We are a start-up that rents small machines to tree nurseries and landscapers, whose crews now move soil, stone and potted trees by barrow.
We want a radio-controlled, electric tracked flatbed carrier in their hands this season.

1. Carry 1,000 kg, spread over a deck with a flat area of at least 1,300 x 500 mm.
2. Deck no higher than 450 mm. Overall at most 650 mm wide, for nursery paths, and 1,750 mm long, for our trailer.
3. At most 300 kg with its batteries.
4. 48 V, to suit our chargers, and 1.5 kW of rated drive power.
5. 1.2 to 2 km/h on level ground with full load, as the operator walks along.
6. With full load: climb a 20 degree trailer ramp 2.5 m long, stay there with the power off, and turn on the spot on compacted gravel.
7. At least 50 mm clear under the hull. Rain, mud, -10 to +40 °C.
8. At least 20 minutes of loaded driving on firm level ground per battery. Supply a second battery. One person exchanges them without tools, so neither may weigh over 25 kg.
9. An emergency stop on the machine that works without the radio. A dead carrier must be towable with its load on.
10. 60 a year, the first ten within four months, so nothing may wait for expensive tooling.
11. Cost to build: about 3,000 euros.

The maker is a general engineering firm with sheet, tube, machining, welding, moulding, printing, coating and assembly departments. It buys from foundries, forges, extruders, plastics and rubber moulders, electronics houses and stockists of drive parts.

## Design

**What a tonne asks of two tracks**

I allow 270 kg for the carrier with both batteries, so it weighs 1,270 kg laden, or 12.46 kN. Four cases size it.

- Ramp: 12.46 kN x sin 20° is 4.26 kN. With 8% rolling drag it is 5.20 kN, or 2.60 kN a side.
- Turn on the spot: the tracks scrub sideways, at a friction I take as 0.6 on gravel.
- Crest: the whole weight can stand on one axle a side, 6.2 kN each.
- Driving sprocket end first at full pull: the top run goes taut, and the idler feels the pull twice.

**Deck above, hull between**

A deck slung between the tracks would be lowest. But 650 mm less two 148 mm tracks leaves 354 mm, and 500 is needed. So the deck lies over the tracks, 1,450 x 580 mm with its top at 400.

The tracks run 388 mm apart, which leaves 240 between them for a hull 226 wide. Its floor lies at 61 mm, just under the reducers.

The track is a bought belt, 148 wide with 49 links of 66 mm. An eleven-tooth sprocket moves it 726 mm a turn, at a pitch radius of 115.5 mm. Sprocket and idler stand 8 mm clear of hard ground, so the carrier turns on the 760 mm between its outer road wheels. With even pressure the turn takes 0.6 x 12.46 x 0.76 / 4 = 1.42 kN m. Over the 0.388 m gauge and at the pitch radius that is 423 N m a side. If the full 1,254 mm between end axles lay on the ground, it would be 698 N m, beyond the drive below.

**Drive**

One motor with steering clutches can't run the tracks against each other, so I use two 0.75 kW brushed motors, lying side by side along the hull. Worm boxes are cheap, but at about 50% efficiency from rest they would give 14 x 50 x 0.5 = 350 N m, and the turn would stall. Helical-hypoid reducers of 50:1 at 92% give 4.8 x 50 x 0.92 = 221 N m rated and 644 N m for ten seconds. They are rated for 350 and 700.

The ramp needs 2.60 kN x 0.1155 m = 300 N m. The turn needs 423, or 507 if all the weight sits right under the wheels, and drag adds 58. That makes up to 565 N m, where reducers of 43:1 would give out at 554. Both are work for seconds.

At peak the track pulls 5.6 kN. The sprocket overhangs its UCF206 bearing by 51 mm, and the reducer sits 84 mm further in, so the bearing takes 5.6 x 135 / 84 = 9.0 kN, against about 11 kN static rating. The 30 mm shaft is 42CrMo4. Its weakest section, at the sprocket's two keyways, sees about 140 MPa of shear. Under the bearing, bending and shear combine to about 236 MPa; quenched and tempered, the steel yields at some 750. A 12 mm plate outside each hull side carries bearing and reducer, and spans from the end wall to a tie.

A 6 N m spring brake on each motor holds 6 x 50 = 300 N m at the sprocket; the ramp asks for 246. At 43:1 it would hold 258, which is too close, and bigger brakes don't fit between the hull's sides. Twist-lock pull knobs on the end wall release the brakes for towing.

**Wheels, beam and tensioner**

Each side has five axles, 190 mm apart, with a pair of rims astride a 100 x 40 x 4 mm beam. The track's horns pass between the rims and 14 mm under the beam. Twenty wheels a carrier makes 1,200 a year, enough for a foundry pattern, so they are cast iron. There is no suspension, which saves cost.

The idler's fork slides in the beam on a 30 x 50 x 3 mm shank. An M16 screw pushes it out, 46 mm above the idler's axis. At 11.2 kN that bends the shank with 515 N m, about 97 MPa. The fork moves back 30 mm to free the track and out 32 mm for stretch.

**One welded body without dies**

Hull, deck and track frames are laser-cut S235 sheet and sawn tube, MIG-welded and painted. At 60 a year pressed panels would never repay their dies. Four 40 x 40 x 3 mm ties run right through the hull from beam to beam. In a turn an outer tie sees about 350 N m, or 72 MPa. Webs join the outer ties to the floor, so the side force doesn't bend the 2.5 mm hull sides.

The 3 mm deck plate rests on the hull's sides and on a frame of 30 mm tube. A full load presses with 11.7 kPa; over the 221 mm inside the hull that makes about 48 MPa. Each overhang outside the hull carries 3.0 kN, and half of that goes out to the rim. Even if the short arms took none of it, a cross member would carry 0.47 kN at 162 mm, about 41 MPa.

Eight lashing eyes of 6 mm plate are welded outside the long rims, at the cross members and near the corners. On the ramp a tonne pulls along the deck with 3.36 kN. If the four uphill eyes hold it and only half of each strap's pull lies along the ramp, an eye takes 1.68 kN, and up to 1.46 kN of that lifts the rim. At 180 mm from the hull this bends a cross member with 262 N m, about 140 MPa. Straps with cam buckles suit the eyes; a ratchet could pull harder and bend the rim.

A 12 mm towing eye lies flat across each end wall, as a dead carrier on the ramp has to be held from its uphill end. Pulling it up laden takes 5.20 kN. Between the hull's sides that bends the eye with 294 N m, about 90 MPa.

**A battery one person can lift**

Lithium would be lighter, but the price aim decides for four sealed 12 V, 12 Ah lead blocks in a steel crate with a handle. The blocks weigh 18.4 kg and the pack about 22. A drawer at either end would meet the motors or the controls, so the pack drops through a loose hatch in the deck into a flared well. A cam-buckle strap holds it, and a keyed coupler plugs in beside it.

On the level, drag takes 58 N m a side, about 5 A a motor. Twenty minutes then use some 3.5 Ah.

**Controls and wiring**

The controls sit at the other end, behind a welded bulkhead that keeps out the wet from hatch and air slots. Two drivers give 20 A each, and 60 A for ten seconds. Each end has a stop button, as a single one would be out of reach from the other end. The two are wired in series, and the contacts of either cut the run line, which shuts both bridges and closes both brakes. The isolator is on the motor end's wall, in reach under any load.

Motor and brake leads pass through two sealed grommets, run under the well's flared sides, and are clipped along the hull's upper inside. The supply leads share parts of that way, and so do two thin wires to the motor end's stop button. There are no hoses.

**Assembly and service**

Hull, track frames and deck frame are welded, then painted. Wheels and forks go on next. The motors, bolted to their reducers, are lowered in from above and screwed through the sides. Shafts, bearings, sprockets and tracks follow, then panel fittings, controls, harness, battery, then the deck on twelve M6 bolts, and last the hatch. With the track off, a road axle unscrews from outside, and both its wheels come off.

**Check against the brief**

1. Payload: 1,000 kg spread, met for static strength: the sums above reach 140 MPa in S235, which yields at 235. The welds' fatigue life has still to be worked out. The flat area is met: the bolt heads lie outside 1,300 x 500. A load on small feet needs a board under it.
2. Size: met. Deck 400, or 404 over bolt heads; width 592 over the lashing eyes; length 1,530, and 1,571 with idlers fully out and release knobs pulled. The limits are 450, 650 and 1,750.
3. Mass: to be weighed. The parts add up to about 268 kg, under 300, and the sums above allow 270.
4. 48 V and 1.5 kW: met, by four 12 V blocks and two 0.75 kW motors. Whether the buyer's chargers suit sealed lead and the XLR socket has to be asked.
5. Speed: met, 1.31 km/h at the motors' rated 1,500 rpm, against 1.2 to 2; level ground takes only a quarter of their rated torque.
6. Ramp: met on torque, 300 against 644 N m, a little below full speed because the motors slow at the 27 A it takes. The load must be strapped to the lashing eyes there. Holding: 300 against 246 N m by the sum above. That has to be tested laden on the ramp, with nobody below. Both also need a grip of tan 20° = 0.36, not yet shown on a wet ramp. Turn: to be tested. With drag it needs 481 to 565 N m, against a peak of 14 x 50 x 0.92 = 644. On grippy or soft ground it must turn while rolling. Without a pause it climbs only about 13 degrees laden.
7. Clearance: met, 60 mm at the end wall against 50. Rain, mud and temperature: to be tested. Rain gets in round the loose hatch and has to drain from the well and the floor. The pack's posts need covers and the brakes seals, which aren't in the model yet. The air slots rule out fording and pressure washing.
8. Running time: to be tested. Pack mass: met by estimate, 22 kg against 25. Exchange without tools: met, but the load must be off the hatch; the buyer has yet to say if that will do. The second pack has no place of its own aboard; carried along, it takes up deck.
9. Stop: met by layout, with a button on each end. Towing: to be tested. The brakes release by hand, and each end has a towing eye. On a slope the tow line must be taut before the release knobs are pulled, and they are pulled from beside the carrier.
10. First ten in four months: not shown. Only wheel, idler and sprocket need patterns; delivery times for these, the belts and the reducers have to be quoted.
11. Cost: not costed; the parts list must be priced against 3,000 euros before release. Lead blocks, brushed motors without encoders, bought tracks, rigid wheels and die-free steelwork serve it.

One more point is open: the tensioner has no recoil spring, so a stone caught in the track loads the fork directly. The fork must be worked out for that load, or get a spring.

**Not yet to be let onto a ramp**

The carrier is released only once it has held on the ramp with a tonne strapped down and nobody below, turned on gravel with that load, and stopped at either button. The sums and the wiring speak for all three, but none has been tried.

design.py (build123d, millimetres) builds the pieces and their assembly, and ends with product, the parts list, where each made piece names the folder of its shop programs. Its other words: bodies: what moves as one, the first standing still; joins: how the copies of a body hold; joints: a tree, each at 0 in the pose drawn; stops: copies that meet at the end of a range; couples: gears, screws, belts and cables; followers: pushed along until they touch; rolls: how it runs on the floor; cables: drawn only; order: each copy with the way it comes from, and how far; show: about six seconds of the product at work; along: threaded on before the wire is fixed; carries: the load of its use; yearly: how many are made in a year; spec: the ratings, loads, sizes and flows of such a product; drives: what moves each axis; tools: tool points with their payload. Part 1 of 3:

FILE: design.py
"""Radio-controlled tracked flatbed carrier: two 0.75 kW motors, 48 V, 1,000 kg on the deck."""
import math

from build123d import *


# Deck. The panel end is at -y, the drive end at +y.
DECK_W, DECK_L, DECK_Z, DECK_T = 580, 1450, 400, 3
HATCH_W, HATCH_L, HATCH_GAP = 240, 400, 1.5
FINGER_X, FINGER_W, FINGER_DEEP = -80, 34, 42  # notch that the hatch is lifted by
RIB_H, RIB_T, RIB_L, RIB_Y = 30, 4, 210, (-92, 0, 92)  # three across and two along, under the hatch; they drop between the hull's sides
TUBE, TUBE_WALL, TUBE_R = 30, 2, 3  # square tube of the deck frame
FRAME_Z = DECK_Z - DECK_T - TUBE / 2
RIM_X, RIM_Y = (DECK_W - TUBE) / 2, (DECK_L - TUBE) / 2
MEMBER_Y = HATCH_L / 2 + 5  # cross members carry the hatch's ends
DECK_ARM_Y = (-465, 0, 465)
DECK_BOLT_Y = [350 * i for i in range(-2, 3)]
DECK_BOLTS = [(s * RIM_X, y) for s in (-1, 1) for y in DECK_BOLT_Y] + [(0, -RIM_Y), (0, RIM_Y)]
CRUSH_D, CRUSH_WALL, CRUSH_HOLE = 10, 1.5, 10.2  # sleeves keep the bolts from crushing the rim
VENT = 4  # in every tube that welding closes
LASH_W, LASH_H, LASH_T, LASH_HOLE, LASH_DROP, LASH_Z = 50, 66, 6, 22, 11, 360  # lashing eyes outside the long rims
LASH_Y = (-650, -MEMBER_Y, MEMBER_Y, 650)  # where cross members and short rims take their pull
CLEAR = {3: 3.2, 4: 4.5, 5: 5.5, 6: 6.6, 8: 9, 10: 11}  # clearance holes by thread

# Hull
HULL_W, SHEET_T, SIDE_T, THIN_T, BEND_R = 226, 3, 2.5, 2, 2  # end plates; sides; floor, bulkhead and tray
HULL_IN = HULL_W - 2 * SIDE_T
HULL_Y = DECK_L / 2 - TUBE_R - SHEET_T  # inner face of the end plates
HULL_TOP, PANEL_Z = DECK_Z - DECK_T - TUBE, 80
FLOOR_Z, RAMP_ANGLE = 61, 15  # the floor lies under the reducers and rises to the panel
RAMP_Y = -HULL_Y + (PANEL_Z + 2 - FLOOR_Z) / math.tan(math.radians(RAMP_ANGLE))
DRAIN, DRAIN_Y = 8, (-560, 0, 480)
TOW_Z, TOW_OUT, TOW_END, TOW_NOSE, TOW_HOLE, TOW_AT = 126, 42, 12, 28, 18, 22  # a towing eye lies across each end wall, below the air slots
AIR_SLOT, AIR_PITCH, AIR_Z = (70, 8), (100, 20), (170, 250)  # cooling air, in low and out high at the drive end
TIE, TIE_WALL, TIE_R, TIE_Z, WELD_GAP = 40, 3, 4.5, 120, 0.4  # cross ties run through the hull from beam to beam
TIE_Y, DRIVE_TIE_Y = (-285, -95, 95, 285), 520  # the drive tie stays the bearing plates
TIE_WEB_L, TIE_WEB_H = 120, 50  # webs join the outer ties to the floor, so that a turn's side forces don't bend the hull's sides
BULKHEAD_Y, GROMMET_X, GROMMET_Z = -214, 92, 300  # shuts the controls off from the hatch and the air slots
GROMMET_HOLE, GROMMET_BORE, GROMMET_D, GROMMET_LIP = 25, 19, 31, 2
BUTTON_HOLE, CONSOLE_HOLE, CHARGE_HOLE, CHARGE_SPAN = 22.3, 20.2, 24, 36
KEY_NOTCH_W, KEY_NOTCH_TO = 3.2, 13
GLAND_HOLE, AERIAL_Y, AERIAL_Z, AERIAL_OUT = 12.2, -665, 350, 40  # an aerial leaves each side under the deck
NUT_SHIFT = SHEET_T - 2  # the fittings' nuts are drawn for a 2 mm panel
CHARGE_AT, KEY_AT, CONSOLE_AT, LAMP_AT, STOP_AT = (-66, 308), (-66, 244), (-66, 176), (9, 308), (66, 308)
DRIVE_STOP_AT = (92, 345)  # the second stop button, on the drive wall

# Track 148 x 66 x 49; its radii are those round the sprocket
GAUGE, TRACK_W, PITCH, TEETH, RUN_LINKS = 388, 148, 66, 11, 19
PITCH_R, AXIS_Y = TEETH * PITCH / (2 * math.pi), RUN_LINKS * PITCH / 2
BELT_IN_R, BELT_OUT_R, LUG_R, CORE_R, CORE_D = 110, 124, 138, 102, 18
END_LIFT = 8  # sprocket and idler run clear of the floor, so that it turns on the 760 between its road wheels
AXIS_Z = LUG_R + END_LIFT
HORN_GAP, HORN_H = 24, 26
LUG_TOP = [(18, -9), (62, -20), (62, -7), (36, -0.5), (36, 21), (18, 21)]  # across, along
LUG_FOOT = [(12, -14.5), (72, -29.5), (72, 4.5), (44, 11.5), (44, 27), (12, 27)]

# Track frame
BEAM_W, BEAM_H, BEAM_WALL, BEAM_R, BEAM_Z = 40, 100, 4, 6, 118
BEAM_END, PLATE_T = 455, 12
BEAM_DRAIN_Y = 430
SKID_H, SKID_LAND, SKID_ANGLE = 20, 4, 35  # lead the horns under the beam when a stone lifts the track
WHEEL_D, WHEEL_PITCH, RIM_W, RIM_T, WEB_T, HUB_D = 136, 190, 33, 6, 5, 66
WHEEL_Y = [WHEEL_PITCH * i for i in range(-2, 3)]
WHEEL_Z = LUG_R - BELT_IN_R + WHEEL_D / 2
BORE, BEARING_D, BEARING_W, SEAT_D = 25, 52, 15, 51.98  # bearing 6205 C3; its seat is N6, as the outer ring turns
SHOULDER_D, SHOULDER_T, HUB_L = 46, 3, 38
GROOVE_D, GROOVE_W = 55, 2.15  # for circlip DIN 472 52 x 2
SLEEVE_D, SLEEVE_BORE, SLEEVE_L = 32, 25.2, 10
BUSH_D, BUSH_HOLE, BUSH_L = 31.9, 32, BEAM_W + 2 * SLEEVE_L  # welded through the beam
AXLE_D, AXLE_THREAD, AXLE_THREAD_L = 24.98, 16, 19  # g6 under the inner rings
AXLE_SHORT, RELIEF_D, RELIEF_W = 1, 13, 3  # shoulder short of the nut; thread relief
ROAD_CLAMP = BUSH_L / 2 + 2 * BEARING_W  # from the track's middle to head and nut
HEAD_FLATS, HEAD_H, HEAD_FACE = 32, 12, 1  # the road axle's head; its turned face bears on the inner ring alone
DRAFT, CAST_R, RIM_EDGE, LEAD_IN = 2, 4, 1.5, 0.8

# Idler, fork and tensioner
IDLER_W, IDLER_RIM_T, IDLER_WEB, IDLER_HUB_L = 20, 10, 7, 44
CHEEK_H, CHEEK_W, CHEEK_T, CHEEK_NOSE = 50, 25, 4, 42
CHEEK_X = BEARING_W + SLEEVE_L
FORK_Y, FORK_W, FORK_LOW, FORK_TOP, CROWN_W = -505, 110, 68, 210, 28
ARCH_W, ARCH_TOP = 64, 104  # the horns pass through the fork's back
CHEEK_L = AXIS_Y + FORK_Y - PLATE_T + CHEEK_NOSE
SHANK_W, SHANK_H, SHANK_WALL, SHANK_R, SHANK_L, SHANK_Z = 30, 50, 3, 4.5, 190, 138  # slides in the beam, over the first bush
GUIDE_W, GUIDE_T, GUIDE_PLAY = 60, 20, 1.2
TENSION_Z, TENSION_L, THIN_NUT_H = 192, 90, 8  # M16 jack screw, set until the top run sags 10 to 20
GUIDE_Y = -BEAM_END - GUIDE_T
TRAVEL = GUIDE_Y - FORK_Y  # back from taut, to take the track off
TAKE_UP = TENSION_L - TRAVEL - GUIDE_T - THIN_NUT_H  # out, as the track stretches

# Drive
SPROCKET_W, TIP_R, GAP_R, SPROCKET_RIM_R, SPROCKET_WEB = 20, 123, 14, 86, 10
SPROCKET_HUB_D, SPROCKET_HUB_L, WINDOWS, WINDOW_R, WINDOW_D, WINDOW_ARC = 58, 50, 4, 58, 34, 30
KEY_W, KEY_H, KEY_DEEP, KEY_HUB, KEYWAY_R = 8, 7, 4, 3.3, 0.5  # DIN 6885 A 8 x 7
KEY_L, LONG_KEY_L = 45, 80  # two opposite keys in the sprocket, a long one in the reducer
DRIVE_BORE, SHAFT_D, COLLAR_D, COLLAR_R, SHAFT_START = 30, 29.98, 37, 0.8, 8
UNIT_W, UNIT_SPAN, UNIT_G, UNIT_MID, UNIT_L = 108, 83, 14, 18, 40.2  # flanged bearing UCF206
UNIT_SEAT, UNIT_RING_D, UNIT_RING_L, UNIT_RING_W = 62, 39.7, 38.1, 19
BEARING_PLATE, PLATE_FLAT, PLATE_END = 140, 110, 76  # height, length at that height, height at the ends
SIDE_PCD, SIDE_TAP, SINK_D = 115, 18, 18  # eight M8 on the reducer's side face
REGISTER_D, REGISTER_H, HOLLOW_D = 80, 4.5, 45  # the reducer's h8 register centres it in the bearing plate's H8 bore
UNIT_X = HULL_W / 2 + PLATE_T
COLLAR_X, HUB_X = UNIT_X + UNIT_L, (GAUGE - SPROCKET_HUB_L) / 2
SHAFT_END, END_TAP = HUB_X + SPROCKET_HUB_L - 1, 22
REDUCER_W, REDUCER_HALF, REDUCER_TOP, BOSS_D, INPUT_UP, INPUT_Y, RATIO = 103, 80, 100, 140, 63, 105, 50  # 112 over registers and hollow shaft
REDUCER_X = (HULL_IN - REDUCER_W) / 2
KEY_X = HUB_X + SPROCKET_HUB_L / 2 - 0.5
MOTOR_D, MOTOR_L, MOTOR_FLANGE, MOTOR_PCD, SPIGOT = 100, 210, 10, 115, 95  # 100 square flange, shaft 19
BRAKE_D, BRAKE_L, BRAKE_PCD = 87, 36.3, 72
LEVER_AT, LEVER_L, LEVER_TURN, YOKE_R, EYE_T = 28, 107, 14, 48, 4  # the brake's hand release
MOTOR_Y, MOTOR_Z = AXIS_Y - INPUT_Y, AXIS_Z + INPUT_UP
RELEASE_Z, RELEASE_PULL, RELEASE_SLEEVE, WIRE_D = MOTOR_Z + LEVER_L, 22, 36, 3  # pull knobs on the drive wall free the brakes for towing
NIPPLE_D, NIPPLE_L = 11, 8
WIRE_REACH = HULL_Y + SHEET_T - (MOTOR_Y - MOTOR_L - LEVER_AT - EYE_T / 2)  # from the wall's outside to behind the lever's eye
ISOLATOR_Z, ISOLATOR_SPAN, ISOLATOR_HOLE = 305, 60, 42  # on the drive wall, in reach under any load

# Battery pack and its bay
PACK_L, PACK_W, CRATE_T, CRATE_SIDE, CRATE_END = 292, 164, 1.5, 110, 88
BLOCK_W, BLOCK_L, BLOCK_H, LID_H, BLOCK_PITCH, POST_Y, POST_H, COVER_H = 70, 150, 145, 6, 71.5, 58, 7, 1.5  # stock case 14B, 150 x 70 x 145
BLOCK_X = [BLOCK_PITCH * (i - 1.5) for i in range(4)]
FOAM_L, MAT_T, CUSHION_T, CUSHION_H, CUSHION_Z = 280, 10, 8, 80, 60  # foam takes up the blocks' tolerance; the side pads are squeezed to 5.5
BLOCK_Z = CRATE_T + MAT_T
HANDLE_W, HANDLE_T, HANDLE_FROM, HANDLE_TOP = 30, 4, 10, 232
FUSE_AT, FUSE_OFF, FUSE_BOX, FUSE_EAR = (7, -35), (12, -26), (36, 30, 24), 5  # its screw; its body lies by the post, clear of the hand
COUPLER_D, COUPLER_L, INLET_FLANGE, INLET_SPAN, INLET_HOLE = 62, 100, 4, 56, 48
POLE_R, POLES, NOSE_W, LUG_REACH, LUG_Z = 13, (8, 6, 6, 6), 6, 40, 68  # one thick pin and a nose let it mate one way only; a catch holds the lug
DECK_PACK_AT, LOOSE_COUPLER_AT, LOOSE_COUPLER_WAY = (84, 317), (-146, 252, 467), (2, -1, 3)
TRAY_Z, BAY_Y, BAY_PLAY, FLARE, WELL_H, LIP_END = TIE_Z + TIE / 2, 40, 2, 20, 34, 250  # the well's flared walls guide the pack to its seat
TRAY_RELIEF = 3  # the walls stop short of the corners, which drain the well
SHELF_Z = TRAY_Z + THIN_T + WELL_H
STRAP_X, STRAP_W, STRAP_T, STRAP_SPAN, STRAP_END, BUCKLE_Y = 25, 25, 1.5, 386, 15, -45  # webbing over the blocks holds the pack down
INLET_AT, CLINCH_HOLE = (-35, -158), 5.4

# Controls
BAR_W, BAR_T, BAR_Y, BAR_TAP_X = 30, 6, (-655, -240), 93  # flat bars under the control plate
CONTROL_W, CONTROL_T, CONTROL_Z, EAR_T = 212, 6, 203, 3
BOARD_W, BOARD_L, BOARD_T, SPACER_H = 76, 200, 1.6, 3
BOARD_HOLES = [(s * 32, y) for s in (-1, 1) for y in (-94, 8, 94)]
PAD_W, PAD_L, PAD_Y = 42, 38, 28  # under the four MOSFETs
TERMINALS = {"B+": (-14, 92), "B-": (14, 92), "MA": (-30, 24), "MB": (30, 24), "brake": (2, -93), "run": (17, -93), "radio": (-16, -93)}
SINK_W, SINK_H, SINK_TOP, FIN_T, FIN_H, FIN_PITCH, FINS = 96, 23, 5, 2, 15, 9, 7
SINK_HOLES = [(sx * 43, sy * 75) for sx in (-1, 1) for sy in (-1, 1)]
DRIVER_AT = [(-50, -440), (50, -440)]
BOARD_Z = CONTROL_Z + SINK_H + SPACER_H
# Units on the control plate: middle, turn, distance between the two screws
UNITS = {"Contactor": ((55, -310), 0, 60), "Bus bar": ((-8, -296), 90, 70), "Fuse block": ((-62, -300), 0, 50), "Precharge resistor": ((55, -265), 0, 44),
         "Converter": ((-48, -575), 0, 76), "Receiver": ((50, -575), 0, 58), "Run relay": ((0, -625), 0, 52)}
CLIP_Y, CLIP_Z, CLIP_D, CLIP_T, CLIP_REACH = (275, 450, 620), 335, 16, 1.4, 17  # harness clips
DROP_Y, LANE_Z, RISE_Y = -180, 149, 236  # the harness passes the pack under the well's flared sides

UP, DOWN = (Align.CENTER, Align.CENTER, Align.MIN), (Align.CENTER, Align.CENTER, Align.MAX)
SIDES = (-1, 1)


def polar(radius, angle):
    return radius * math.cos(math.radians(angle)), radius * math.sin(math.radians(angle))


def ear_holes(name):
    (x, y), turn, span = UNITS[name]
    return [(x + polar(s * span / 2, turn)[0], y + polar(s * span / 2, turn)[1]) for s in SIDES]


CONTROL_TAPS = [(x + u, y + v) for x, y in DRIVER_AT for u, v in SINK_HOLES] + [p for name in UNITS for p in ear_holes(name)]
CONTROL_HOLES = [(s * BAR_TAP_X, y) for y in BAR_Y for s in SIDES]
INLET_HOLES = [(INLET_AT[0] + u * INLET_SPAN / 2, INLET_AT[1] + v * INLET_SPAN / 2) for u in SIDES for v in SIDES]
STRAP_HOLES = [(STRAP_X, BAY_Y + s * STRAP_SPAN / 2) for s in SIDES]
CHARGE_TAPS = [(CHARGE_AT[0] + s * CHARGE_SPAN / 2, CHARGE_AT[1]) for s in SIDES]
ISOLATOR_TAPS = [(s * ISOLATOR_SPAN / 2, ISOLATOR_Z) for s in SIDES]
UNIT_BOLTS = [(u * UNIT_SPAN / 2, v * UNIT_SPAN / 2) for u in SIDES for v in SIDES]
SIDE_SCREWS = [polar(SIDE_PCD / 2, 45 * (i + 0.5)) for i in range(8)]
MOTOR_BOLTS = [polar(MOTOR_PCD / 2, 45 + 90 * i) for i in range(4)]
BRAKE_BOLTS = [polar(BRAKE_PCD / 2, 90 + 120 * i) for i in range(3)]


# ---------------------------------------------------------------- deck

def box_tube(length, w, h, wall, r):
    """A sawn length of hollow section along x."""
    with BuildPart() as tube:
        with BuildSketch(Plane.YZ):
            RectangleRounded(w, h, r)
            RectangleRounded(w - 2 * wall, h - 2 * wall, r - wall, mode=Mode.SUBTRACT)
        extrude(amount=length / 2, both=True)
    return tube.part


def vented_tube(length, size=TUBE, wall=TUBE_WALL, r=TUBE_R):
    with BuildPart() as tube:
        add(box_tube(length, size, size, wall, r))
        Cylinder(VENT / 2, size, align=DOWN, mode=Mode.SUBTRACT)
    return tube.part


def rim_tube(length, bolts):
    """Mitred at both ends; its long side is at +y."""
    with BuildPart() as rim:
        add(box_tube(length, TUBE, TUBE, TUBE_WALL, TUBE_R))
        for s in SIDES:
            split(bisect_by=Plane((s * (length - TUBE) / 2, 0, 0), z_dir=(-s, 1, 0)))
        with Locations(*[(x, 0) for x in bolts]):
            Hole(CRUSH_HOLE / 2)
    return rim.part


def make_long_rim():
    return rim_tube(DECK_L, DECK_BOLT_Y)


def make_short_rim():
    return rim_tube(DECK_W, [0])


def make_rim_sleeve():
    with BuildPart() as sleeve:
        Cylinder(CRUSH_D / 2, TUBE, align=UP)
        Hole(CRUSH_D / 2 - CRUSH_WALL)
    return sleeve.part


def make_cross_member():
    return vented_tube(DECK_W - 2 * TUBE)


def make_deck_arm():
    return vented_tube((DECK_W - HULL_W) / 2 - TUBE)


def make_deck_plate():
    with BuildPart() as plate:
        with BuildSketch():
            RectangleRounded(DECK_W, DECK_L, 3)
            RectangleRounded(HATCH_W, HATCH_L, 3, mode=Mode.SUBTRACT)
            with Locations(*DECK_BOLTS):
                Circle(CLEAR[6] / 2, mode=Mode.SUBTRACT)
        extrude(amount=DECK_T)
    return plate.part


def make_hatch():
    with BuildPart() as hatch:
        with BuildSketch():
            RectangleRounded(HATCH_W - 2 * HATCH_GAP, HATCH_L - 2 * HATCH_GAP, 3)
            with Locations((FINGER_X, HATCH_GAP - HATCH_L / 2)):
                RectangleRounded(FINGER_W, 2 * FINGER_DEEP, 10, mode=Mode.SUBTRACT)
        extrude(amount=DECK_T)
    return hatch.part


def make_lashing_eye():
    """Laps the long rim's outer face; a strap's hook goes in below the rim."""
    with BuildPart() as eye:
        with BuildSketch():
            RectangleRounded(LASH_W, LASH_H, 8)
            with Locations((0, -LASH_DROP)):
                Circle(LASH_HOLE / 2, mode=Mode.SUBTRACT)
        extrude(amount=LASH_T)
    return eye.part


def make_hatch_rib():
    with BuildPart() as rib:
        Box(RIB_L, RIB_T, RIB_H)
    return rib.part


# ---------------------------------------------------------------- hull

def make_hull_side():
    """Drawn flat: x is the carrier's y, y its height. The top edge carries deck plate and hatch."""
    top, notch = DECK_Z - DECK_T, RIM_Y - TUBE / 2 - WELD_GAP / 2
    with BuildPart() as side:
        with BuildSketch():
            Polygon((HULL_Y, FLOOR_Z - 1), (HULL_Y, HULL_TOP), (notch, HULL_TOP), (notch, top), (-notch, top), (-notch, HULL_TOP),
                    (-HULL_Y, HULL_TOP), (-HULL_Y, PANEL_Z), (RAMP_Y, FLOOR_Z - 1), align=None)
            with Locations(*[(s * MEMBER_Y, top) for s in SIDES]):
                Rectangle(TUBE + WELD_GAP, 2 * TUBE, mode=Mode.SUBTRACT)
            with Locations((AXIS_Y, AXIS_Z)):
                Circle(REGISTER_D / 2 + 1, mode=Mode.SUBTRACT)
                with Locations(*SIDE_SCREWS):
                    Circle(CLEAR[8] / 2, mode=Mode.SUBTRACT)
            with Locations(*[(y, TIE_Z) for y in TIE_Y]):
                RectangleRounded(TIE + WELD_GAP, TIE + WELD_GAP, TIE_R, mode=Mode.SUBTRACT)
            with Locations((AERIAL_Y, AERIAL_Z)):
                Circle(GLAND_HOLE / 2, mode=Mode.SUBTRACT)  # M12 cable gland
            with Locations(*[(y, CLIP_Z - CLIP_REACH) for y in CLIP_Y]):
                Circle(CLEAR[5] / 2, mode=Mode.SUBTRACT)
        extrude(amount=SIDE_T)
    return side.part


def folded_strip(corners, width, thickness=THIN_T):
    """Sheet or webbing, bent at the corners (y, z) of its middle line."""
    with BuildPart() as strip:
        with BuildLine(Plane.YZ) as middle:
            FilletPolyline(*corners, radius=BEND_R + thickness / 2)
        path = middle.wire()
        with BuildSketch(Plane(path @ 0, x_dir=(1, 0, 0), z_dir=path % 0)):
            Rectangle(width, thickness)
        sweep(path=path)
    return strip.part


def floor_corners():
    z, run = FLOOR_Z + THIN_T / 2, HULL_Y + RAMP_Y - THIN_T / 2 * math.sin(math.radians(RAMP_ANGLE))
    return [(HULL_Y, z), (RAMP_Y, z), (RAMP_Y - run, z + run * math.tan(math.radians(RAMP_ANGLE)))]


def make_hull_floor():
    with BuildPart() as floor:
        add(folded_strip(floor_corners(), HULL_IN))
        with Locations(*[(0, y, FLOOR_Z) for y in DRAIN_Y]):
            Hole(DRAIN / 2)
    return floor.part


def make_end_panel():
    with BuildPart() as panel:
        with BuildSketch():
            with Locations((0, (PANEL_Z + HULL_TOP) / 2)):
                Rectangle(HULL_W, HULL_TOP - PANEL_Z)
            for at, d in ((CHARGE_AT, CHARGE_HOLE), (CONSOLE_AT, CONSOLE_HOLE), (KEY_AT, BUTTON_HOLE), (LAMP_AT, BUTTON_HOLE), (STOP_AT, BUTTON_HOLE)):
                with Locations(at):
                    Circle(d / 2, mode=Mode.SUBTRACT)  # 22.3: IEC 60947-5-1 panel hole
            with Locations(KEY_AT):
                Rectangle(KEY_NOTCH_W, KEY_NOTCH_TO, align=(Align.CENTER, Align.MIN), mode=Mode.SUBTRACT)
        extrude(amount=SHEET_T)
        with Locations(*CHARGE_TAPS):
            Hole(3 / 2)  # M3
    return panel.part


def make_drive_wall():
    with BuildPart() as wall:
        with BuildSketch():
            with Locations((0, (FLOOR_Z - 1 + HULL_TOP) / 2)):
                Rectangle(HULL_W, HULL_TOP - FLOOR_Z + 1)
            with Locations(*[(0, z) for z in AIR_Z]):
                with GridLocations(*AIR_PITCH, 2, 3):
                    SlotOverall(*AIR_SLOT, mode=Mode.SUBTRACT)
            with Locations((0, ISOLATOR_Z)):
                Circle(ISOLATOR_HOLE / 2, mode=Mode.SUBTRACT)
            with Locations(*[(s * REDUCER_X, RELEASE_Z) for s in SIDES]):
                Circle(CLEAR[10] / 2, mode=Mode.SUBTRACT)
            with Locations(DRIVE_STOP_AT):
                Circle(BUTTON_HOLE / 2, mode=Mode.SUBTRACT)
        extrude(amount=SHEET_T)
        with Locations(*ISOLATOR_TAPS):
            Hole(4 / 2)  # M4
    return wall.part


def make_towing_eye():
    """Lies flat, y outward; it spans the end wall, so that the hull's sides take the pull."""
    half = [(HULL_W / 2, 0), (HULL_W / 2, TOW_END), (TOW_NOSE, TOW_OUT)]
    with BuildPart() as eye:
        with BuildSketch() as outline:
            Polygon(*half, *[(-x, y) for x, y in reversed(half)], align=None)
            fillet(outline.vertices().group_by(Axis.Y)[-1], 10)
            with Locations((0, TOW_AT)):
                Circle(TOW_HOLE / 2, mode=Mode.SUBTRACT)
        extrude(amount=PLATE_T)
    return eye.part


def make_bulkhead():
    """Welded tight all round; the deck plate is bedded in sealant over the controls, and sealant fills the grommets."""
    with BuildPart() as wall:
        with BuildSketch():
            with Locations((0, (FLOOR_Z + THIN_T + HULL_TOP) / 2)):
                Rectangle(HULL_IN, HULL_TOP - FLOOR_Z - THIN_T)
            with Locations(*[(s * GROMMET_X, GROMMET_Z) for s in SIDES]):
                Circle(GROMMET_HOLE / 2, mode=Mode.SUBTRACT)
        extrude(amount=THIN_T)
    return wall.part


def make_cross_tie():
    return vented_tube(GAUGE - BEAM_W, TIE, TIE_WALL, TIE_R)


def make_drive_tie():
    return vented_tube(HULL_IN, TIE, TIE_WALL, TIE_R)


def make_tie_web():
    """Stands on the floor and laps the tie's outer face; water passes at both ends."""
    with BuildPart() as web:
        with BuildSketch():
            Rectangle(TIE_WEB_L, TIE_WEB_H, align=(Align.CENTER, Align.MIN))
        extrude(amount=THIN_T)
    return web.part


def make_shelf_bar():
    with BuildPart() as bar:
        Box(HULL_IN, BAR_W, BAR_T)
        with GridLocations(2 * BAR_TAP_X, 0, 2, 1):
            Hole(6 / 2)  # M6
    return bar.part


def make_bearing_plate():
    """x is the carrier's y. It spans from the drive wall to the drive tie, which take the track's pull."""
    upper = [(HULL_Y + SHEET_T - AXIS_Y, PLATE_END / 2), (PLATE_FLAT / 2, BEARING_PLATE / 2), (-PLATE_FLAT / 2, BEARING_PLATE / 2), (DRIVE_TIE_Y - TIE / 2 - AXIS_Y, PLATE_END / 2)]
    with BuildPart() as plate:
        with BuildSketch() as outline:
            Polygon(*upper, *[(x, -y) for x, y in reversed(upper)], align=None)
            fillet(outline.vertices(), 8)
        extrude(amount=PLATE_T)
        Hole(REGISTER_D / 2)  # 80 H8
        with Locations((0, 0, PLATE_T)):
            with Locations(*UNIT_BOLTS):
                Hole(10 / 2)  # M10 for the UCF206
            with Locations(*SIDE_SCREWS):
                CounterSinkHole(CLEAR[8] / 2, SINK_D / 2, counter_sink_angle=90)
    return plate.part


def well_foot(size):
    """From the well's middle to where the middle lines of floor and wall meet, for a pack of that size."""
    return size / 2 + BAY_PLAY + THIN_T / 2 * math.tan(math.radians(90 - FLARE) / 2)


def tray_corners():
    """Middle lines, from the well's middle: to the side, to the shelf at the bulkhead, and to the lip at the back."""
    low, high, lean = TRAY_Z + THIN_T / 2, SHELF_Z - THIN_T / 2, math.tan(math.radians(FLARE))
    x, y, wall = well_foot(PACK_W), well_foot(PACK_L), HULL_IN / 2 - THIN_T / 2 * math.cos(math.radians(FLARE))
    ends = [[(BAY_Y, low), (BAY_Y + s * y, low), (BAY_Y + s * (y + lean * WELL_H), high), (end, high)] for s, end in zip(SIDES, (BULKHEAD_Y, LIP_END))]
    return [(0, low), (x, low), (wall, low + (wall - x) / lean)], *ends


def make_battery_tray():
    """A well with four flared walls. Its sides are welded to the hull's, and its shelf carries the inlet."""
    side, front, back = tray_corners()
    with BuildPart() as tray:
        add(folded_strip(front[:0:-1] + back[1:], PACK_W + 2 * (BAY_PLAY - TRAY_RELIEF)))
        with Locations(Pos(0, BAY_Y) * Rot(0, 0, 90)):
            add(folded_strip([(-x, z) for x, z in side[:0:-1]] + side[1:], PACK_L + 2 * (BAY_PLAY - TRAY_RELIEF)))
        with Locations((*INLET_AT, SHELF_Z)):
            Hole(INLET_HOLE / 2, THIN_T)
        with Locations(*[(x, y, SHELF_Z) for x, y in INLET_HOLES + STRAP_HOLES]):
            Hole(CLINCH_HOLE / 2, THIN_T)  # M4 clinch nuts
    return tray.part


def make_battery_strap():
    """As drawn tight: from the shelf over the four lids to the lip."""
    low, high = SHELF_Z + STRAP_T / 2, TRAY_Z + THIN_T + BLOCK_Z + BLOCK_H + COVER_H + STRAP_T / 2
    half = [(BLOCK_X[-1] + BLOCK_W / 2 + STRAP_T, high), (STRAP_SPAN / 2 - STRAP_END, low), (STRAP_SPAN / 2 + STRAP_END, low)]
    with BuildPart() as strap:
        add(folded_strip([(-y, z) for y, z in reversed(half)] + half, STRAP_W, STRAP_T))
        with GridLocations(0, STRAP_SPAN, 1, 2):
            Hole(CLEAR[4] / 2)  # eyelets
    return strap.part


def make_strap_buckle():
    """Cam buckle, shut."""
    with BuildPart() as buckle:
        Box(STRAP_W + 7, 42, 11, align=UP)
        fillet(buckle.edges().filter_by(Axis.X).group_by(Axis.Z)[-1], 5)
        with Locations((0, 0, 3)):
            Box(STRAP_W + 1, 42, 8, align=UP, mode=Mode.SUBTRACT)
        with Locations((0, -3, 5)):
            Box(STRAP_W + 1, 24, 5, align=UP)  # thumb lever
    return buckle.part


# ---------------------------------------------------------------- track frame and fork

def make_track_beam():
    """Along x, which is the carrier's y; x = 0 at the middle axle."""
    with BuildPart() as beam:
        add(box_tube(2 * BEAM_END, BEAM_W, BEAM_H, BEAM_WALL, BEAM_R))
        with Locations(Plane.XZ):
            with Locations(*[(y, WHEEL_Z - BEAM_Z) for y in WHEEL_Y]):
                Hole(BUSH_HOLE / 2)
        with GridLocations(2 * BEAM_DRAIN_Y, 0, 2, 1):
            Cylinder(DRAIN / 2, BEAM_H, align=DOWN, mode=Mode.SUBTRACT)
    return beam.part


def make_axle_bush():
    """Takes the axle nuts' squeeze, which the beam's walls wouldn't bear."""
    with BuildPart() as bush:
        Cylinder(BUSH_D / 2, BUSH_L)
        Hole(BORE / 2)  # 25 H7
        chamfer(bush.edges().filter_by(GeomType.CIRCLE), 0.5)
    return bush.part


def make_beam_cap():
    with BuildPart() as cap:
        with BuildSketch():
            RectangleRounded(BEAM_W, BEAM_H, BEAM_R)
        extrude(amount=SHEET_T)
    return cap.part


def make_guide_plate():
    """Closes the beam's front and guides the fork's shank; the jack screw runs in its crown. Its foot is flush with the beam, clear of the horns."""
    low, waist = BEAM_Z - BEAM_H / 2, SHANK_Z - SHANK_H / 2 - 8
    half = [(BEAM_W / 2, low), (BEAM_W / 2, waist - 12), (GUIDE_W / 2, waist), (GUIDE_W / 2, BEAM_Z + BEAM_H / 2 + 6), (CROWN_W / 2, FORK_TOP)]
    with BuildPart() as plate:
        with BuildSketch() as outline:
            Polygon(*half, *[(-x, z) for x, z in reversed(half)], align=None)
            fillet(outline.vertices(), BEAM_R)
            with Locations((0, SHANK_Z)):
                RectangleRounded(SHANK_W + GUIDE_PLAY, SHANK_H + GUIDE_PLAY, SHANK_R, mode=Mode.SUBTRACT)
        extrude(amount=GUIDE_T)
        with Locations((0, TENSION_Z)):
            Hole(16 / 2)  # M16
    return plate.part


def make_skid():
    """A wedge; x = 0 is its welded face, and its ramp faces down."""
    run = SKID_H / math.tan(math.radians(SKID_ANGLE))
    with BuildPart() as skid:
        with BuildSketch(Plane.XZ):
            Polygon((0, 0), (SKID_LAND, 0), (SKID_LAND + run, SKID_H), (0, SKID_H), align=None)
        extrude(amount=BEAM_W / 2, both=True)
    return skid.part


def make_fork_back():
    """The jack screw's tip bears on it freely, so that the shank takes all the bending."""
    half = [(FORK_W / 2, FORK_LOW), (FORK_W / 2, AXIS_Z + CHEEK_H / 2 + 10), (CROWN_W / 2, FORK_TOP)]
    with BuildPart() as back:
        with BuildSketch() as outline:
            Polygon(*half, *[(-x, z) for x, z in reversed(half)], align=None)
            with Locations((0, FORK_LOW)):
                Rectangle(ARCH_W, 2 * (ARCH_TOP - FORK_LOW), mode=Mode.SUBTRACT)
            fillet(outline.vertices(), 8)
        extrude(amount=PLATE_T)
    return back.part


def make_fork_shank():
    return box_tube(SHANK_L, SHANK_W, SHANK_H, SHANK_WALL, SHANK_R)


def make_fork_cheek():
    """Channel along x from the nose to the back plate, open toward +z; the axle's hole is at the origin."""
    with BuildPart() as cheek:
        with BuildSketch(Plane.YZ.offset(-CHEEK_NOSE)):
            Rectangle(CHEEK_H, CHEEK_W, align=(Align.CENTER, Align.MIN))
            with Locations((0, CHEEK_T)):
                Rectangle(CHEEK_H - 2 * CHEEK_T, CHEEK_W, align=(Align.CENTER, Align.MIN), mode=Mode.SUBTRACT)
        extrude(amount=CHEEK_L)
        Hole(BORE / 2)
    return cheek.part


# ---------------------------------------------------------------- wheels and axles

def bearing_bore(start, seat, end):
    """Half section of the room for two bearings and their circlip, in a hub from z = start to end."""
    r, groove = SEAT_D / 2, seat + 2 * BEARING_W
    return [(0, start), (SHOULDER_D / 2, start), (SHOULDER_D / 2, seat), (r, seat), (r, groove), (GROOVE_D / 2, groove), (GROOVE_D / 2, groove + GROOVE_W),
            (r, groove + GROOVE_W), (r, end - LEAD_IN), (r + LEAD_IN, end), (0, end)]


def wheel_dish():
    """The hollow between a road wheel's hub and rim, with draft and fillets."""
    lean, inner = math.tan(math.radians(DRAFT)), WHEEL_D / 2 - RIM_T
    with BuildPart() as dish:
        with BuildSketch(Plane.XZ) as section:
            Polygon((HUB_D / 2 + lean * (HUB_L - WEB_T), WEB_T), (inner - lean * (RIM_W - WEB_T), WEB_T), (inner + lean * (HUB_L + 5 - RIM_W), HUB_L + 5), (HUB_D / 2 - lean * 5, HUB_L + 5), align=None)
            fillet(section.vertices().group_by(Axis.Y)[0], CAST_R)
        revolve(axis=Axis.Z)
    return dish.part


def make_road_wheel():
    with BuildPart() as wheel:
        with BuildSketch(Plane.XZ):
            r = WHEEL_D / 2
            Polygon((0, 0), (r - RIM_EDGE, 0), (r, RIM_EDGE), (r, RIM_W - RIM_EDGE), (r - RIM_EDGE, RIM_W), (r / 1.5, RIM_W), (r / 1.5, HUB_L), (0, HUB_L), align=None)
            Polygon(*bearing_bore(0, SHOULDER_T, HUB_L), align=None, mode=Mode.SUBTRACT)
        revolve(axis=Axis.Z)
        add(wheel_dish(), mode=Mode.SUBTRACT)
    return wheel.part


def web_hollow(hub_r, rim_r, web, reach):
    """The ring-shaped hollow on the +z side of a cast disc, with draft and fillets."""
    lean = (reach - web / 2) * math.tan(math.radians(DRAFT))
    with BuildPart() as hollow:
        with BuildSketch(Plane.XZ) as section:
            Polygon((hub_r + lean, web / 2), (rim_r, web / 2), (rim_r + lean, reach), (hub_r, reach), align=None)
            fillet(section.vertices().group_by(Axis.Y)[0], CAST_R)
        revolve(axis=Axis.Z)
    return hollow.part


def idler_hollows():
    upper = web_hollow(HUB_D / 2, CORE_R - IDLER_RIM_T, IDLER_WEB, IDLER_HUB_L / 2 + 5)
    return [upper, upper.mirror(Plane.XY)]


def make_idler():
    with BuildPart() as idler:
        Cylinder(CORE_R, IDLER_W)
        chamfer(idler.edges().filter_by(GeomType.CIRCLE), RIM_EDGE)
        Cylinder(HUB_D / 2 + 10, IDLER_HUB_L)
        add(idler_hollows(), mode=Mode.SUBTRACT)
        with BuildSketch(Plane.XZ):
            Polygon(*bearing_bore(-IDLER_HUB_L / 2, -BEARING_W, IDLER_HUB_L / 2), align=None)
        revolve(axis=Axis.Z, mode=Mode.SUBTRACT)
    return idler.part


def axle_half(clamp):
    """From the track's middle to the thread. The shoulder stops short of the nut, so that this clamps the inner rings."""
    shoulder = clamp - AXLE_SHORT
    with BuildPart() as half:
        with Locations((0, 0, shoulder + RELIEF_W)):
            Cylinder(AXLE_THREAD / 2, AXLE_THREAD_L + AXLE_SHORT - RELIEF_W, align=UP)
        chamfer(half.edges().group_by(Axis.Z)[-1], 1.5)
        Cylinder(RELIEF_D / 2, shoulder + RELIEF_W, align=UP)
        Cylinder(AXLE_D / 2, shoulder, align=UP)
        chamfer(half.edges().filter_by(GeomType.CIRCLE).sort_by(SortBy.RADIUS)[-2:].sort_by(Axis.Z)[-1], LEAD_IN)
    return half.part


def make_road_axle():
    """Screwed in and out by its head from outside, while an open spanner holds the nut by the hull; then both wheels come off."""
    with BuildPart() as axle:
        add(axle_half(ROAD_CLAMP))
        Cylinder(AXLE_D / 2, ROAD_CLAMP, align=DOWN)
        with Locations((0, 0, -ROAD_CLAMP)):
            Cylinder(HEAD_FLATS / 2 - 0.5, HEAD_FACE, align=DOWN)
        with BuildSketch(Plane.XY.offset(-ROAD_CLAMP - HEAD_FACE)):
            RegularPolygon(HEAD_FLATS / 2, 6, major_radius=False)
        extrude(amount=HEAD_FACE - HEAD_H)
        with BuildSketch(Plane.XZ):
            top, r = -ROAD_CLAMP - HEAD_H, HEAD_FLATS / 2 - 0.5
            Polygon((r, top), (r + 4, top), (r + 4, top + 2), align=None)
        revolve(axis=Axis.Z, mode=Mode.SUBTRACT)
    return axle.part


def make_idler_axle():
    with BuildPart() as axle:
        add(axle_half(CHEEK_X + CHEEK_T))
        mirror(about=Plane.XY)
    return axle.part


def make_axle_sleeve():
    with BuildPart() as sleeve:
        Cylinder(SLEEVE_D / 2, SLEEVE_L, align=UP)
        Hole(SLEEVE_BORE / 2)
        chamfer(sleeve.edges().filter_by(GeomType.CIRCLE), 0.3)
    return sleeve.part


# ---------------------------------------------------------------- drive

def sprocket_outline():
    """Eleven teeth, one of them on +x; the gaps have flanks at 45 degrees and a round root for the track's cores."""
    root = CORE_R + GAP_R
    with BuildSketch() as outline:
        Circle(TIP_R)
        with PolarLocations(root, TEETH, start_angle=180 / TEETH):
            Circle(GAP_R, mode=Mode.SUBTRACT)
            touch = GAP_R / math.sqrt(2)
            Polygon((-touch, -touch), (GAP_R, -2 * touch - GAP_R), (GAP_R, 2 * touch + GAP_R), (-touch, touch), align=None, mode=Mode.SUBTRACT)
    return outline.sketch


def sprocket_windows():
    with BuildSketch() as windows:
        for i in range(WINDOWS):
            with BuildLine(mode=Mode.PRIVATE) as middle:
                CenterArc((0, 0), WINDOW_R, 360 / WINDOWS * (i + 0.5) - WINDOW_ARC / 2, WINDOW_ARC)
            SlotArc(middle.edge(), WINDOW_D)
    return windows.sketch


def sprocket_hollows():
    upper = web_hollow(SPROCKET_HUB_D / 2, SPROCKET_RIM_R, SPROCKET_WEB, SPROCKET_HUB_L / 2 + 5)
    return [upper, upper.mirror(Plane.XY)]


def make_sprocket():
    with BuildPart() as sprocket:
        extrude(sprocket_outline(), amount=SPROCKET_W / 2, both=True)
        Cylinder(SPROCKET_HUB_D / 2 + 10, SPROCKET_HUB_L)
        add(sprocket_hollows(), mode=Mode.SUBTRACT)
        extrude(sprocket_windows(), amount=SPROCKET_W, both=True, mode=Mode.SUBTRACT)
        Hole(DRIVE_BORE / 2)  # 30 H7
        chamfer(sprocket.edges().filter_by(GeomType.CIRCLE).filter_by(lambda e: abs(e.radius - DRIVE_BORE / 2) < 0.01), LEAD_IN)
        with BuildSketch():
            RectangleRounded(DRIVE_BORE + 2 * KEY_HUB, KEY_W, KEYWAY_R)  # DIN 6885, both sides
        extrude(amount=SPROCKET_HUB_L, both=True, mode=Mode.SUBTRACT)
    return sprocket.part


def make_drive_shaft():
    """Along z, measured from the hull's middle; the reducer's keyway faces +x."""
    with BuildPart() as shaft:
        with Locations((0, 0, SHAFT_START)):
            Cylinder(SHAFT_D / 2, SHAFT_END - SHAFT_START, align=UP)
        chamfer(shaft.edges().filter_by(GeomType.CIRCLE), 1)
        with Locations((0, 0, COLLAR_X)):
            Cylinder(COLLAR_D / 2, HUB_X - COLLAR_X, align=UP)
        fillet(shaft.edges(Select.NEW), COLLAR_R)
        for s, z, length in ((1, REDUCER_X, LONG_KEY_L), (1, KEY_X, KEY_L), (-1, KEY_X, KEY_L)):
            with BuildSketch(Plane.YZ.offset(s * (DRIVE_BORE / 2 - KEY_DEEP))):
                with Locations((0, z)):
                    SlotOverall(length, KEY_W, rotation=90)  # DIN 6885
            extrude(amount=s * KEY_H, mode=Mode.SUBTRACT)
        with Locations((0, 0, SHAFT_END)):
            Hole(10 / 2, END_TAP)  # M10
            Hole(8.5 / 2, END_TAP + 5)
    return shaft.part


def track_ramp():
    """Angle and length of the run from the last road wheel up to the sprocket."""
    along, up, step = AXIS_Y - WHEEL_Y[-1], AXIS_Z - WHEEL_Z, BELT_IN_R - WHEEL_D / 2
    span = math.hypot(along, up)
    return math.degrees(math.atan2(up, along) - math.asin(step / span)), math.sqrt(span ** 2 - step ** 2)


def track_loop(radius):
    """The loop that has this radius round the sprocket."""
    angle, wheel = track_ramp()[0], WHEEL_D / 2 + radius - BELT_IN_R
    end, knee = Vector(AXIS_Y, 0), Vector(WHEEL_Y[-1], WHEEL_Z - AXIS_Z)
    top, bottom, slant = Vector(0, radius), Vector(0, -wheel), Vector(polar(1, angle - 90))
    with BuildSketch() as loop:
        with BuildLine():
            Line(top, end + top)
            RadiusArc(end + top, end + slant * radius, radius)
            Line(end + slant * radius, knee + slant * wheel)
            RadiusArc(knee + slant * wheel, knee + bottom, wheel)
            Line(knee + bottom, (0, knee.Y - wheel))
            mirror(about=Plane.YZ)
        make_face()
    return loop.sketch


def link_places(phase):
    """Round the pitch line from the sprocket's top: x across, y along, z outward, the origin one pitch radius inside."""
    angle, ramp = track_ramp()
    knee = WHEEL_D / 2 + PITCH_R - BELT_IN_R
    down = [(PITCH_R * math.radians(180 - angle), PITCH_R), (ramp, None), (knee * math.radians(angle), knee)]
    legs, links = [(2 * AXIS_Y, None), *down, (2 * WHEEL_Y[-1], None), *reversed(down)], TEETH + 2 * RUN_LINKS
    places = []
    for i in range(links):
        at, left = Pos(0, AXIS_Y, PITCH_R) * Rot(0, 0, 180), (i + phase) * sum(length for length, _ in legs) / links
        for length, r in legs:
            run = min(left, length)
            at, left = at * (Pos(0, 0, -r) * Rot(-math.degrees(run / r), 0, 0) * Pos(0, 0, r) if r else Pos(0, run, 0)), left - run
        places.append(at * Pos(0, 0, -PITCH_R))
    return places


def make_track():
    with BuildPart() as lug:
        for outline, height in ((LUG_FOOT, BELT_OUT_R - 4), (LUG_TOP, LUG_R)):
            with BuildSketch(Plane.XY.offset(height)):
                Polygon(*outline, align=None)
        loft(ruled=True)
        mirror(about=Plane.YZ)
    with BuildPart() as core:
        for z, x, w, l in ((BELT_IN_R + 3, HORN_GAP / 2 + 7, 14, 38), (BELT_IN_R - HORN_H, HORN_GAP / 2 + 6, 8, 14)):
            with BuildSketch(Plane.XY.offset(z)):
                with Locations((x, 0)):
                    Rectangle(w, l)
        loft(ruled=True)
        mirror(about=Plane.YZ)
        with Locations((0, 0, CORE_R + CORE_D / 2)):
            Cylinder(CORE_D / 2, HORN_GAP + 8, rotation=(0, 90, 0))
    with BuildPart() as opening:
        with BuildSketch(Plane.YZ):
            Polygon((-23, BELT_IN_R - 4), (23, BELT_IN_R - 4), (13, BELT_OUT_R + 1), (-13, BELT_OUT_R + 1), align=None)
        extrude(amount=HORN_GAP / 2 - 0.5, both=True)
    with BuildPart() as track:
        with BuildSketch(Plane.YZ):
            add(track_loop(BELT_OUT_R))
            add(track_loop(BELT_IN_R), mode=Mode.SUBTRACT)
        extrude(amount=TRACK_W / 2, both=True)
        add([at * opening.part for at in link_places(0)], mode=Mode.SUBTRACT)
        add([at * solid for at in link_places(0.5) for solid in lug.solids() + core.solids()])
    return track.part


def make_reducer_case():
    """Helical-hypoid reducer: the output runs along x, the input flange faces -y."""
    with BuildPart() as case:
        middle = (0, (REDUCER_TOP - REDUCER_HALF) / 2)
        with BuildSketch(Plane.YZ):
            with Locations(middle):
                RectangleRounded(2 * REDUCER_HALF, REDUCER_HALF + REDUCER_TOP, 8)
        extrude(amount=REDUCER_W / 2 - 3, both=True)
        for s in SIDES:
            with BuildSketch(Plane.YZ.offset(s * 32)):
                with Locations(middle):
                    RectangleRounded(2 * REDUCER_HALF - 16, REDUCER_HALF + REDUCER_TOP - 16, 6)
            extrude(amount=s * REDUCER_W, mode=Mode.SUBTRACT)
        Cylinder(BOSS_D / 2, REDUCER_W, rotation=(0, 90, 0))
        Cylinder(REGISTER_D / 2 - 0.02, REDUCER_W + 2 * REGISTER_H, rotation=(0, 90, 0))
        with Locations((0, 0, REDUCER_TOP)):
            with GridLocations(14, 0, 4, 1):
                Box(9, 2 * REDUCER_HALF - 24, 16, mode=Mode.SUBTRACT)  # cooling ribs
        with Locations(Plane((0, -INPUT_Y, INPUT_UP), x_dir=(1, 0, 0), z_dir=(0, 1, 0))):
            Box(MOTOR_D, MOTOR_D, PLATE_T, align=UP)
            Cylinder(35, INPUT_Y - REDUCER_HALF + 2, align=UP)
            Cylinder(SPIGOT / 2, 3.5, align=UP, mode=Mode.SUBTRACT)
            Cylinder(15.05, INPUT_Y + 60, align=UP, mode=Mode.SUBTRACT)
            with Locations((0, 0, 34)):
                Cylinder(20.05, 14.1, mode=Mode.SUBTRACT)  # the input's bearing
            with Locations(*MOTOR_BOLTS):
                Cylinder(8 / 2, PLATE_T, align=UP, mode=Mode.SUBTRACT)
        Cylinder(54, 40, rotation=(0, 90, 0), mode=Mode.SUBTRACT)
        Cylinder(HOLLOW_D / 2 + 0.05, 2 * REDUCER_W, rotation=(0, 90, 0), mode=Mode.SUBTRACT)
        with Locations(*[Plane.YZ.offset(s * (REDUCER_W - SIDE_TAP) / 2) for s in SIDES]):
            with Locations(*SIDE_SCREWS):
                Cylinder(8 / 2, SIDE_TAP, mode=Mode.SUBTRACT)
    return case.part


def make_reducer_wheel():
    """Output gear on its hollow shaft; the teeth aren't drawn."""
    with BuildPart() as wheel:
        Cylinder(HOLLOW_D / 2, REDUCER_W + 2 * REGISTER_H)
        Cylinder(28, 39.9)
        Cylinder(50, 28)
        Hole(DRIVE_BORE / 2)
        Box(DRIVE_BORE / 2 + KEY_HUB, KEY_W, 2 * REDUCER_W, align=(Align.MIN, Align.CENTER, Align.CENTER), mode=Mode.SUBTRACT)
    return wheel.part


def make_reducer_pinion():
    """Along z from the input flange's face; the middle shaft isn't drawn."""
    with BuildPart() as pinion:
        with Locations((0, 0, 5)):
            Cylinder(12.5, INPUT_Y + 54, align=UP)
            Cylinder(15, 45, align=UP)
        with Locations((0, 0, 34)):
            Cylinder(20, 14)
        with Locations((0, 0, INPUT_Y + 59)):
            Cylinder(15, 14, align=DOWN)
        Cylinder(19 / 2, 42, align=UP, mode=Mode.SUBTRACT)
        Box(6, 19 / 2 + 2.8, 42, align=(Align.CENTER, Align.MIN, Align.MIN), mode=Mode.SUBTRACT)
    return pinion.part


def make_motor_case():
    """The flange's face is z = 0 and the body lies below it; the terminal box is at -y."""
    with BuildPart() as case:
        Box(MOTOR_D, MOTOR_D, MOTOR_FLANGE, align=DOWN)
        fillet(case.edges().filter_by(Axis.Z), 8)
        Cylinder(MOTOR_D / 2 - 0.5, MOTOR_L, align=DOWN)
        chamfer(case.edges().group_by(Axis.Z)[0], 3)
        Cylinder(SPIGOT / 2 - 0.02, 3, align=UP)
        with Locations((0, -MOTOR_D / 2 - 6, 40 - MOTOR_L)):
            Box(44, 28, 50)
        with Locations((0, 0, -20)):
            Cylinder(36, MOTOR_L - 40, align=DOWN, mode=Mode.SUBTRACT)
        Cylinder(10.05, 2 * MOTOR_L, mode=Mode.SUBTRACT)
        with Locations(*MOTOR_BOLTS):
            Cylinder(CLEAR[8] / 2, MOTOR_FLANGE, align=DOWN, mode=Mode.SUBTRACT)
        with Locations(*[(-x, y, -MOTOR_L) for x, y in BRAKE_BOLTS]):
            Cylinder(4 / 2, 12, align=UP, mode=Mode.SUBTRACT)
    return case.part


def make_motor_rotor():
    """Armature and shaft, with the keys for the reducer and for the brake."""
    with BuildPart() as rotor:
        Cylinder(10, MOTOR_L - 1, align=DOWN)
        with Locations((0, 0, -20.5)):
            Cylinder(35, MOTOR_L - 41, align=DOWN)
        Cylinder(19 / 2 - 0.01, 40, align=UP)
        with Locations((0, 19 / 2 - 0.5, 22)):
            Box(6, 6, 30)
        Cylinder(14 / 2 - 0.01, MOTOR_L + 20, align=DOWN)
        with Locations((0, 14 / 2 - 0.5, -MOTOR_L - 10)):
            Box(5, 5, 14)
    return rotor.part


def make_brake_body():
    """Coil body and armature plate on three sleeves; z = 0 is the motor's end face."""
    with BuildPart() as body:
        with Locations((0, 0, 6.1)):
            Cylinder(BRAKE_D / 2, BRAKE_L - 6.1, align=UP)
        chamfer(body.edges().filter_by(GeomType.CIRCLE), 1)
        with Locations(*BRAKE_BOLTS):
            Cylinder(4, 8, align=UP)
            Hole(4.3 / 2)
        Hole(12.5)
        with Locations(*[(s * BRAKE_D / 2, 0, LEVER_AT) for s in SIDES]):
            Cylinder(3.05, 14, rotation=(0, 90, 0), mode=Mode.SUBTRACT)  # the hand release's pivots
    return body.part


def make_brake_lever():
    """Hand release: a yoke on two pivots along x, its stem toward -y."""
    with BuildPart() as lever:
        Cylinder(YOKE_R + 2, 10)
        Hole(YOKE_R)
        split(bisect_by=Plane.XZ.offset(-6))
        with Locations(*[(s * (YOKE_R - 4.5), 0) for s in SIDES]):
            Cylinder(3, 11, rotation=(0, 90, 0))
        with Locations(*[(s * (BRAKE_D / 2 + 2.6), 0) for s in SIDES]):
            Cylinder(4.5, 5, rotation=(0, 90, 0))
        with BuildSketch():
            SlotCenterPoint((0, -(YOKE_R + LEVER_L + 10) / 2), (0, -LEVER_L - 4), 12)
            with Locations((0, -LEVER_L - 1)):
                SlotOverall(11, WIRE_D + 1, rotation=90, mode=Mode.SUBTRACT)
        extrude(amount=EYE_T / 2, both=True)
    return lever.part


def make_release_sleeve():
    """Of a pull wire that a quarter turn locks; z = 0 is the wall's outer face."""
    with BuildPart() as sleeve:
        add(hexagon(16, 4))
        Cylinder(10 / 2, RELEASE_SLEEVE, align=DOWN)
        Hole(3.05)
    return sleeve.part


def make_release_knob():
    """With its plunger and solid wire."""
    with BuildPart() as knob:
        with Locations((0, 0, 20)):
            Cylinder(15, 10, align=UP)
        fillet(knob.edges(), 3)
        with Locations((0, 0, 4)):
            Cylinder(6, 16, align=UP)
            Cylinder(3, 4 + RELEASE_SLEEVE + RELEASE_PULL, align=DOWN)
        with Locations((0, 0, -RELEASE_SLEEVE - RELEASE_PULL)):
            Cylinder(4, 6, align=DOWN)  # ferrule
        Cylinder(WIRE_D / 2, WIRE_REACH + 12, align=DOWN)
    return knob.part


def make_brake_disc():
    with BuildPart() as disc:
        Cylinder(31, 6, align=UP)
        Cylinder(12, 18, align=UP)
        Hole(14 / 2)
        Box(5, 14 / 2 + 2.3, 18, align=(Align.CENTER, Align.MIN, Align.MIN), mode=Mode.SUBTRACT)
    return disc.part


def make_release_nipple():
    with BuildPart() as nipple:
        Cylinder(NIPPLE_D / 2, NIPPLE_L, align=UP)
        Hole(WIRE_D / 2)
        with Locations((0, 0, NIPPLE_L / 2)):
            Cylinder(3 / 2, NIPPLE_D, rotation=(0, 90, 0), align=UP, mode=Mode.SUBTRACT)  # M3
    return nipple.part

def make_unit_housing():
    with BuildPart() as housing:
        with BuildSketch():
            RectangleRounded(UNIT_W, UNIT_W, 12.5)
        extrude(amount=UNIT_G)
        fillet(housing.edges().group_by(Axis.Z)[-1], 1.5)
        with Locations((0, 0, UNIT_G)):
            Cone(39.5, 36.8, 17, align=UP)
        with Locations(Pos(0, 0, 23.5) * Rot(90, 0, 0)):  # grease nipple
            Cylinder(3.5, 44, align=UP)
            Cylinder(2.2, 48, align=UP)
        with Locations((0, 0, UNIT_MID)):
            Sphere(UNIT_SEAT / 2 + 0.05, mode=Mode.SUBTRACT)
        Cylinder(45.4, 9.8, mode=Mode.SUBTRACT)
        with Locations(*UNIT_BOLTS):
            Hole(6)
    return housing.part


def make_unit_outer_ring():
    with BuildPart() as ring:
        Sphere(UNIT_SEAT / 2)
        Cylinder(UNIT_SEAT, UNIT_RING_W, mode=Mode.INTERSECT)
        Hole(UNIT_RING_D / 2 + 0.05)
        with Locations(*[(0, 0, s * UNIT_RING_W / 2) for s in SIDES]):
            Cylinder(26.5, 2.4, mode=Mode.SUBTRACT)  # the seals lie a little deep
    return ring.part


def make_unit_inner_ring():
    with BuildPart() as ring:
        Cylinder(UNIT_RING_D / 2, UNIT_RING_L, align=UP)
        Hole(DRIVE_BORE / 2)
        chamfer(ring.edges().filter_by(GeomType.CIRCLE), 1)
        for turn in (-100, 20):
            with Locations(Rot(0, 0, turn) * Pos(UNIT_RING_D / 2, 0, UNIT_RING_L - 5) * Rot(0, 90, 0)):
                Cylinder(3, 1.6, mode=Mode.SUBTRACT)  # grub screw
    return ring.part


# ---------------------------------------------------------------- battery pack

def make_crate():
    """One blank with four walls folded up; the corners stay open and drain it."""
    with BuildPart() as crate:
        for plane, span, high, length in ((Plane.YZ, PACK_W, CRATE_SIDE, PACK_L), (Plane.XZ, PACK_L, CRATE_END, PACK_W)):
            with BuildSketch(plane):
                with Locations((0, high)):
                    RectangleRounded(span, 2 * high, 2 * CRATE_T)
                    RectangleRounded(span - 2 * CRATE_T, 2 * high - 2 * CRATE_T, CRATE_T, mode=Mode.SUBTRACT)
                    Rectangle(span, high, align=(Align.CENTER, Align.MIN), mode=Mode.SUBTRACT)
            extrude(amount=length / 2 - 2 * CRATE_T, both=True)
    return crate.part


def make_crate_mat():
    with BuildPart() as mat:
        Box(FOAM_L, BLOCK_L - CUSHION_T, MAT_T, align=UP)
    return mat.part


def make_crate_pad():
    with BuildPart() as pad:
        Box(FOAM_L, CUSHION_H, CUSHION_T, align=UP)
    return pad.part


def make_handle_post():
    with BuildPart() as post:
        Box(HANDLE_W, HANDLE_T, HANDLE_TOP - HANDLE_T - HANDLE_FROM, align=UP)
    return post.part


def make_handle_grip():
    with BuildPart() as grip:
        with BuildSketch():
            RectangleRounded(HANDLE_W, PACK_W + 2 * HANDLE_T + 4, 2)
            with Locations(FUSE_AT):
                Circle(CLEAR[5] / 2, mode=Mode.SUBTRACT)
        extrude(amount=HANDLE_T)
    return grip.part


def make_battery_case():
    with BuildPart() as case:
        Box(BLOCK_W, BLOCK_L, BLOCK_H - LID_H, align=UP)
        fillet(case.edges().filter_by(Axis.Z), 4)
        chamfer(case.edges().group_by(Axis.Z)[0], 1.5)
    return case.part


def make_battery_lid():
    with BuildPart() as lid:
        Box(BLOCK_W, BLOCK_L, LID_H, align=UP)
        fillet(lid.edges().filter_by(Axis.Z), 4)
        fillet(lid.edges().group_by(Axis.Z)[-1], 1.5)
        with Locations((0, 0, LID_H)):
            Box(BLOCK_W - 30, 2 * POST_Y - 30, COVER_H, align=UP)  # cover over the valves
            with GridLocations(0, 2 * POST_Y, 1, 2):
                Cylinder(7, POST_H - 4, align=UP)
                Cylinder(4.5, POST_H, align=UP)
    return lid.part


def make_pack_fuse():
    """Hangs under the grip by the tapped ear at its origin."""
    with BuildPart() as holder:
        with Locations(FUSE_OFF):
            Box(*FUSE_BOX, align=DOWN)
        fillet(holder.edges(), 3)
        with BuildSketch():
            SlotCenterPoint((0, FUSE_OFF[1] / 2), (0, 0), 12)
        extrude(amount=-FUSE_EAR)
        Hole(5 / 2)
    return holder.part


def make_coupler():
    """IEC 60309 pattern; its mouth is at z = 0 and the leads enter at the top."""
    with BuildPart() as coupler:
        with BuildSketch(Plane.XZ) as section:
            r = COUPLER_D / 2
            Polygon((19, 0), (24, 0), (24, 42), (27, 42), (27, 0), (r, 0), (r, 62), (r + 5, 62), (r + 5, 70), (r, 71), (r - 1, COUPLER_L), (r - 5, COUPLER_L),
                    (r - 5, COUPLER_L - 12), (0, COUPLER_L - 12), (0, 0), align=None)
            fillet(section.vertices().group_by(Axis.X)[-1], 2)
        revolve(axis=Axis.Z)
        for i, d in enumerate(POLES):
            with Locations(polar(POLE_R, 90 * i)):
                Cylinder(d / 2, 36, align=UP, mode=Mode.SUBTRACT)  # contact sleeves
        with Locations((26, 0)):
            Box(3.3, NOSE_W + 0.6, 42, align=(Align.MIN, Align.CENTER, Align.MIN), mode=Mode.SUBTRACT)  # keyway
        with Locations((-LUG_REACH, 0, LUG_Z)):
            Box(8, 14, 6, align=(Align.MIN, Align.CENTER, Align.MAX))
    return coupler.part


def make_inlet():
    with BuildPart() as inlet:
        Box(INLET_SPAN + 14, INLET_SPAN + 14, INLET_FLANGE, align=UP)
        fillet(inlet.edges().filter_by(Axis.Z), 6)
        Cylinder(26.7, INLET_FLANGE + 38, align=UP)
        with Locations((0, 0, INLET_FLANGE)):
            Cylinder(24.3, 38, align=UP, mode=Mode.SUBTRACT)
            for i, d in enumerate(POLES):
                with Locations(polar(POLE_R, 90 * i)):
                    Cylinder(d / 2, 32, align=UP)
            with Locations((26, 0)):
                Box(3, NOSE_W, 38, align=(Align.MIN, Align.CENTER, Align.MIN))  # nose
        with BuildSketch(Plane.XZ):  # sprung catch with a lead-in and a thumb tab
            x, z = -LUG_REACH - 0.2, INLET_FLANGE + LUG_Z + 0.1
            Polygon((-30, 0), (-30, INLET_FLANGE), (x, INLET_FLANGE), (x, z), (x + 1.7, z), (x, z + 5), (x, z + 14), (x - 3, z + 14), (x - 3, 0), align=None)
        extrude(amount=7, both=True)
        Cylinder(INLET_HOLE / 2 - 2, 26, align=DOWN)
        with GridLocations(INLET_SPAN, INLET_SPAN, 2, 2):
            Hole(CLEAR[4] / 2)
    return inlet.part
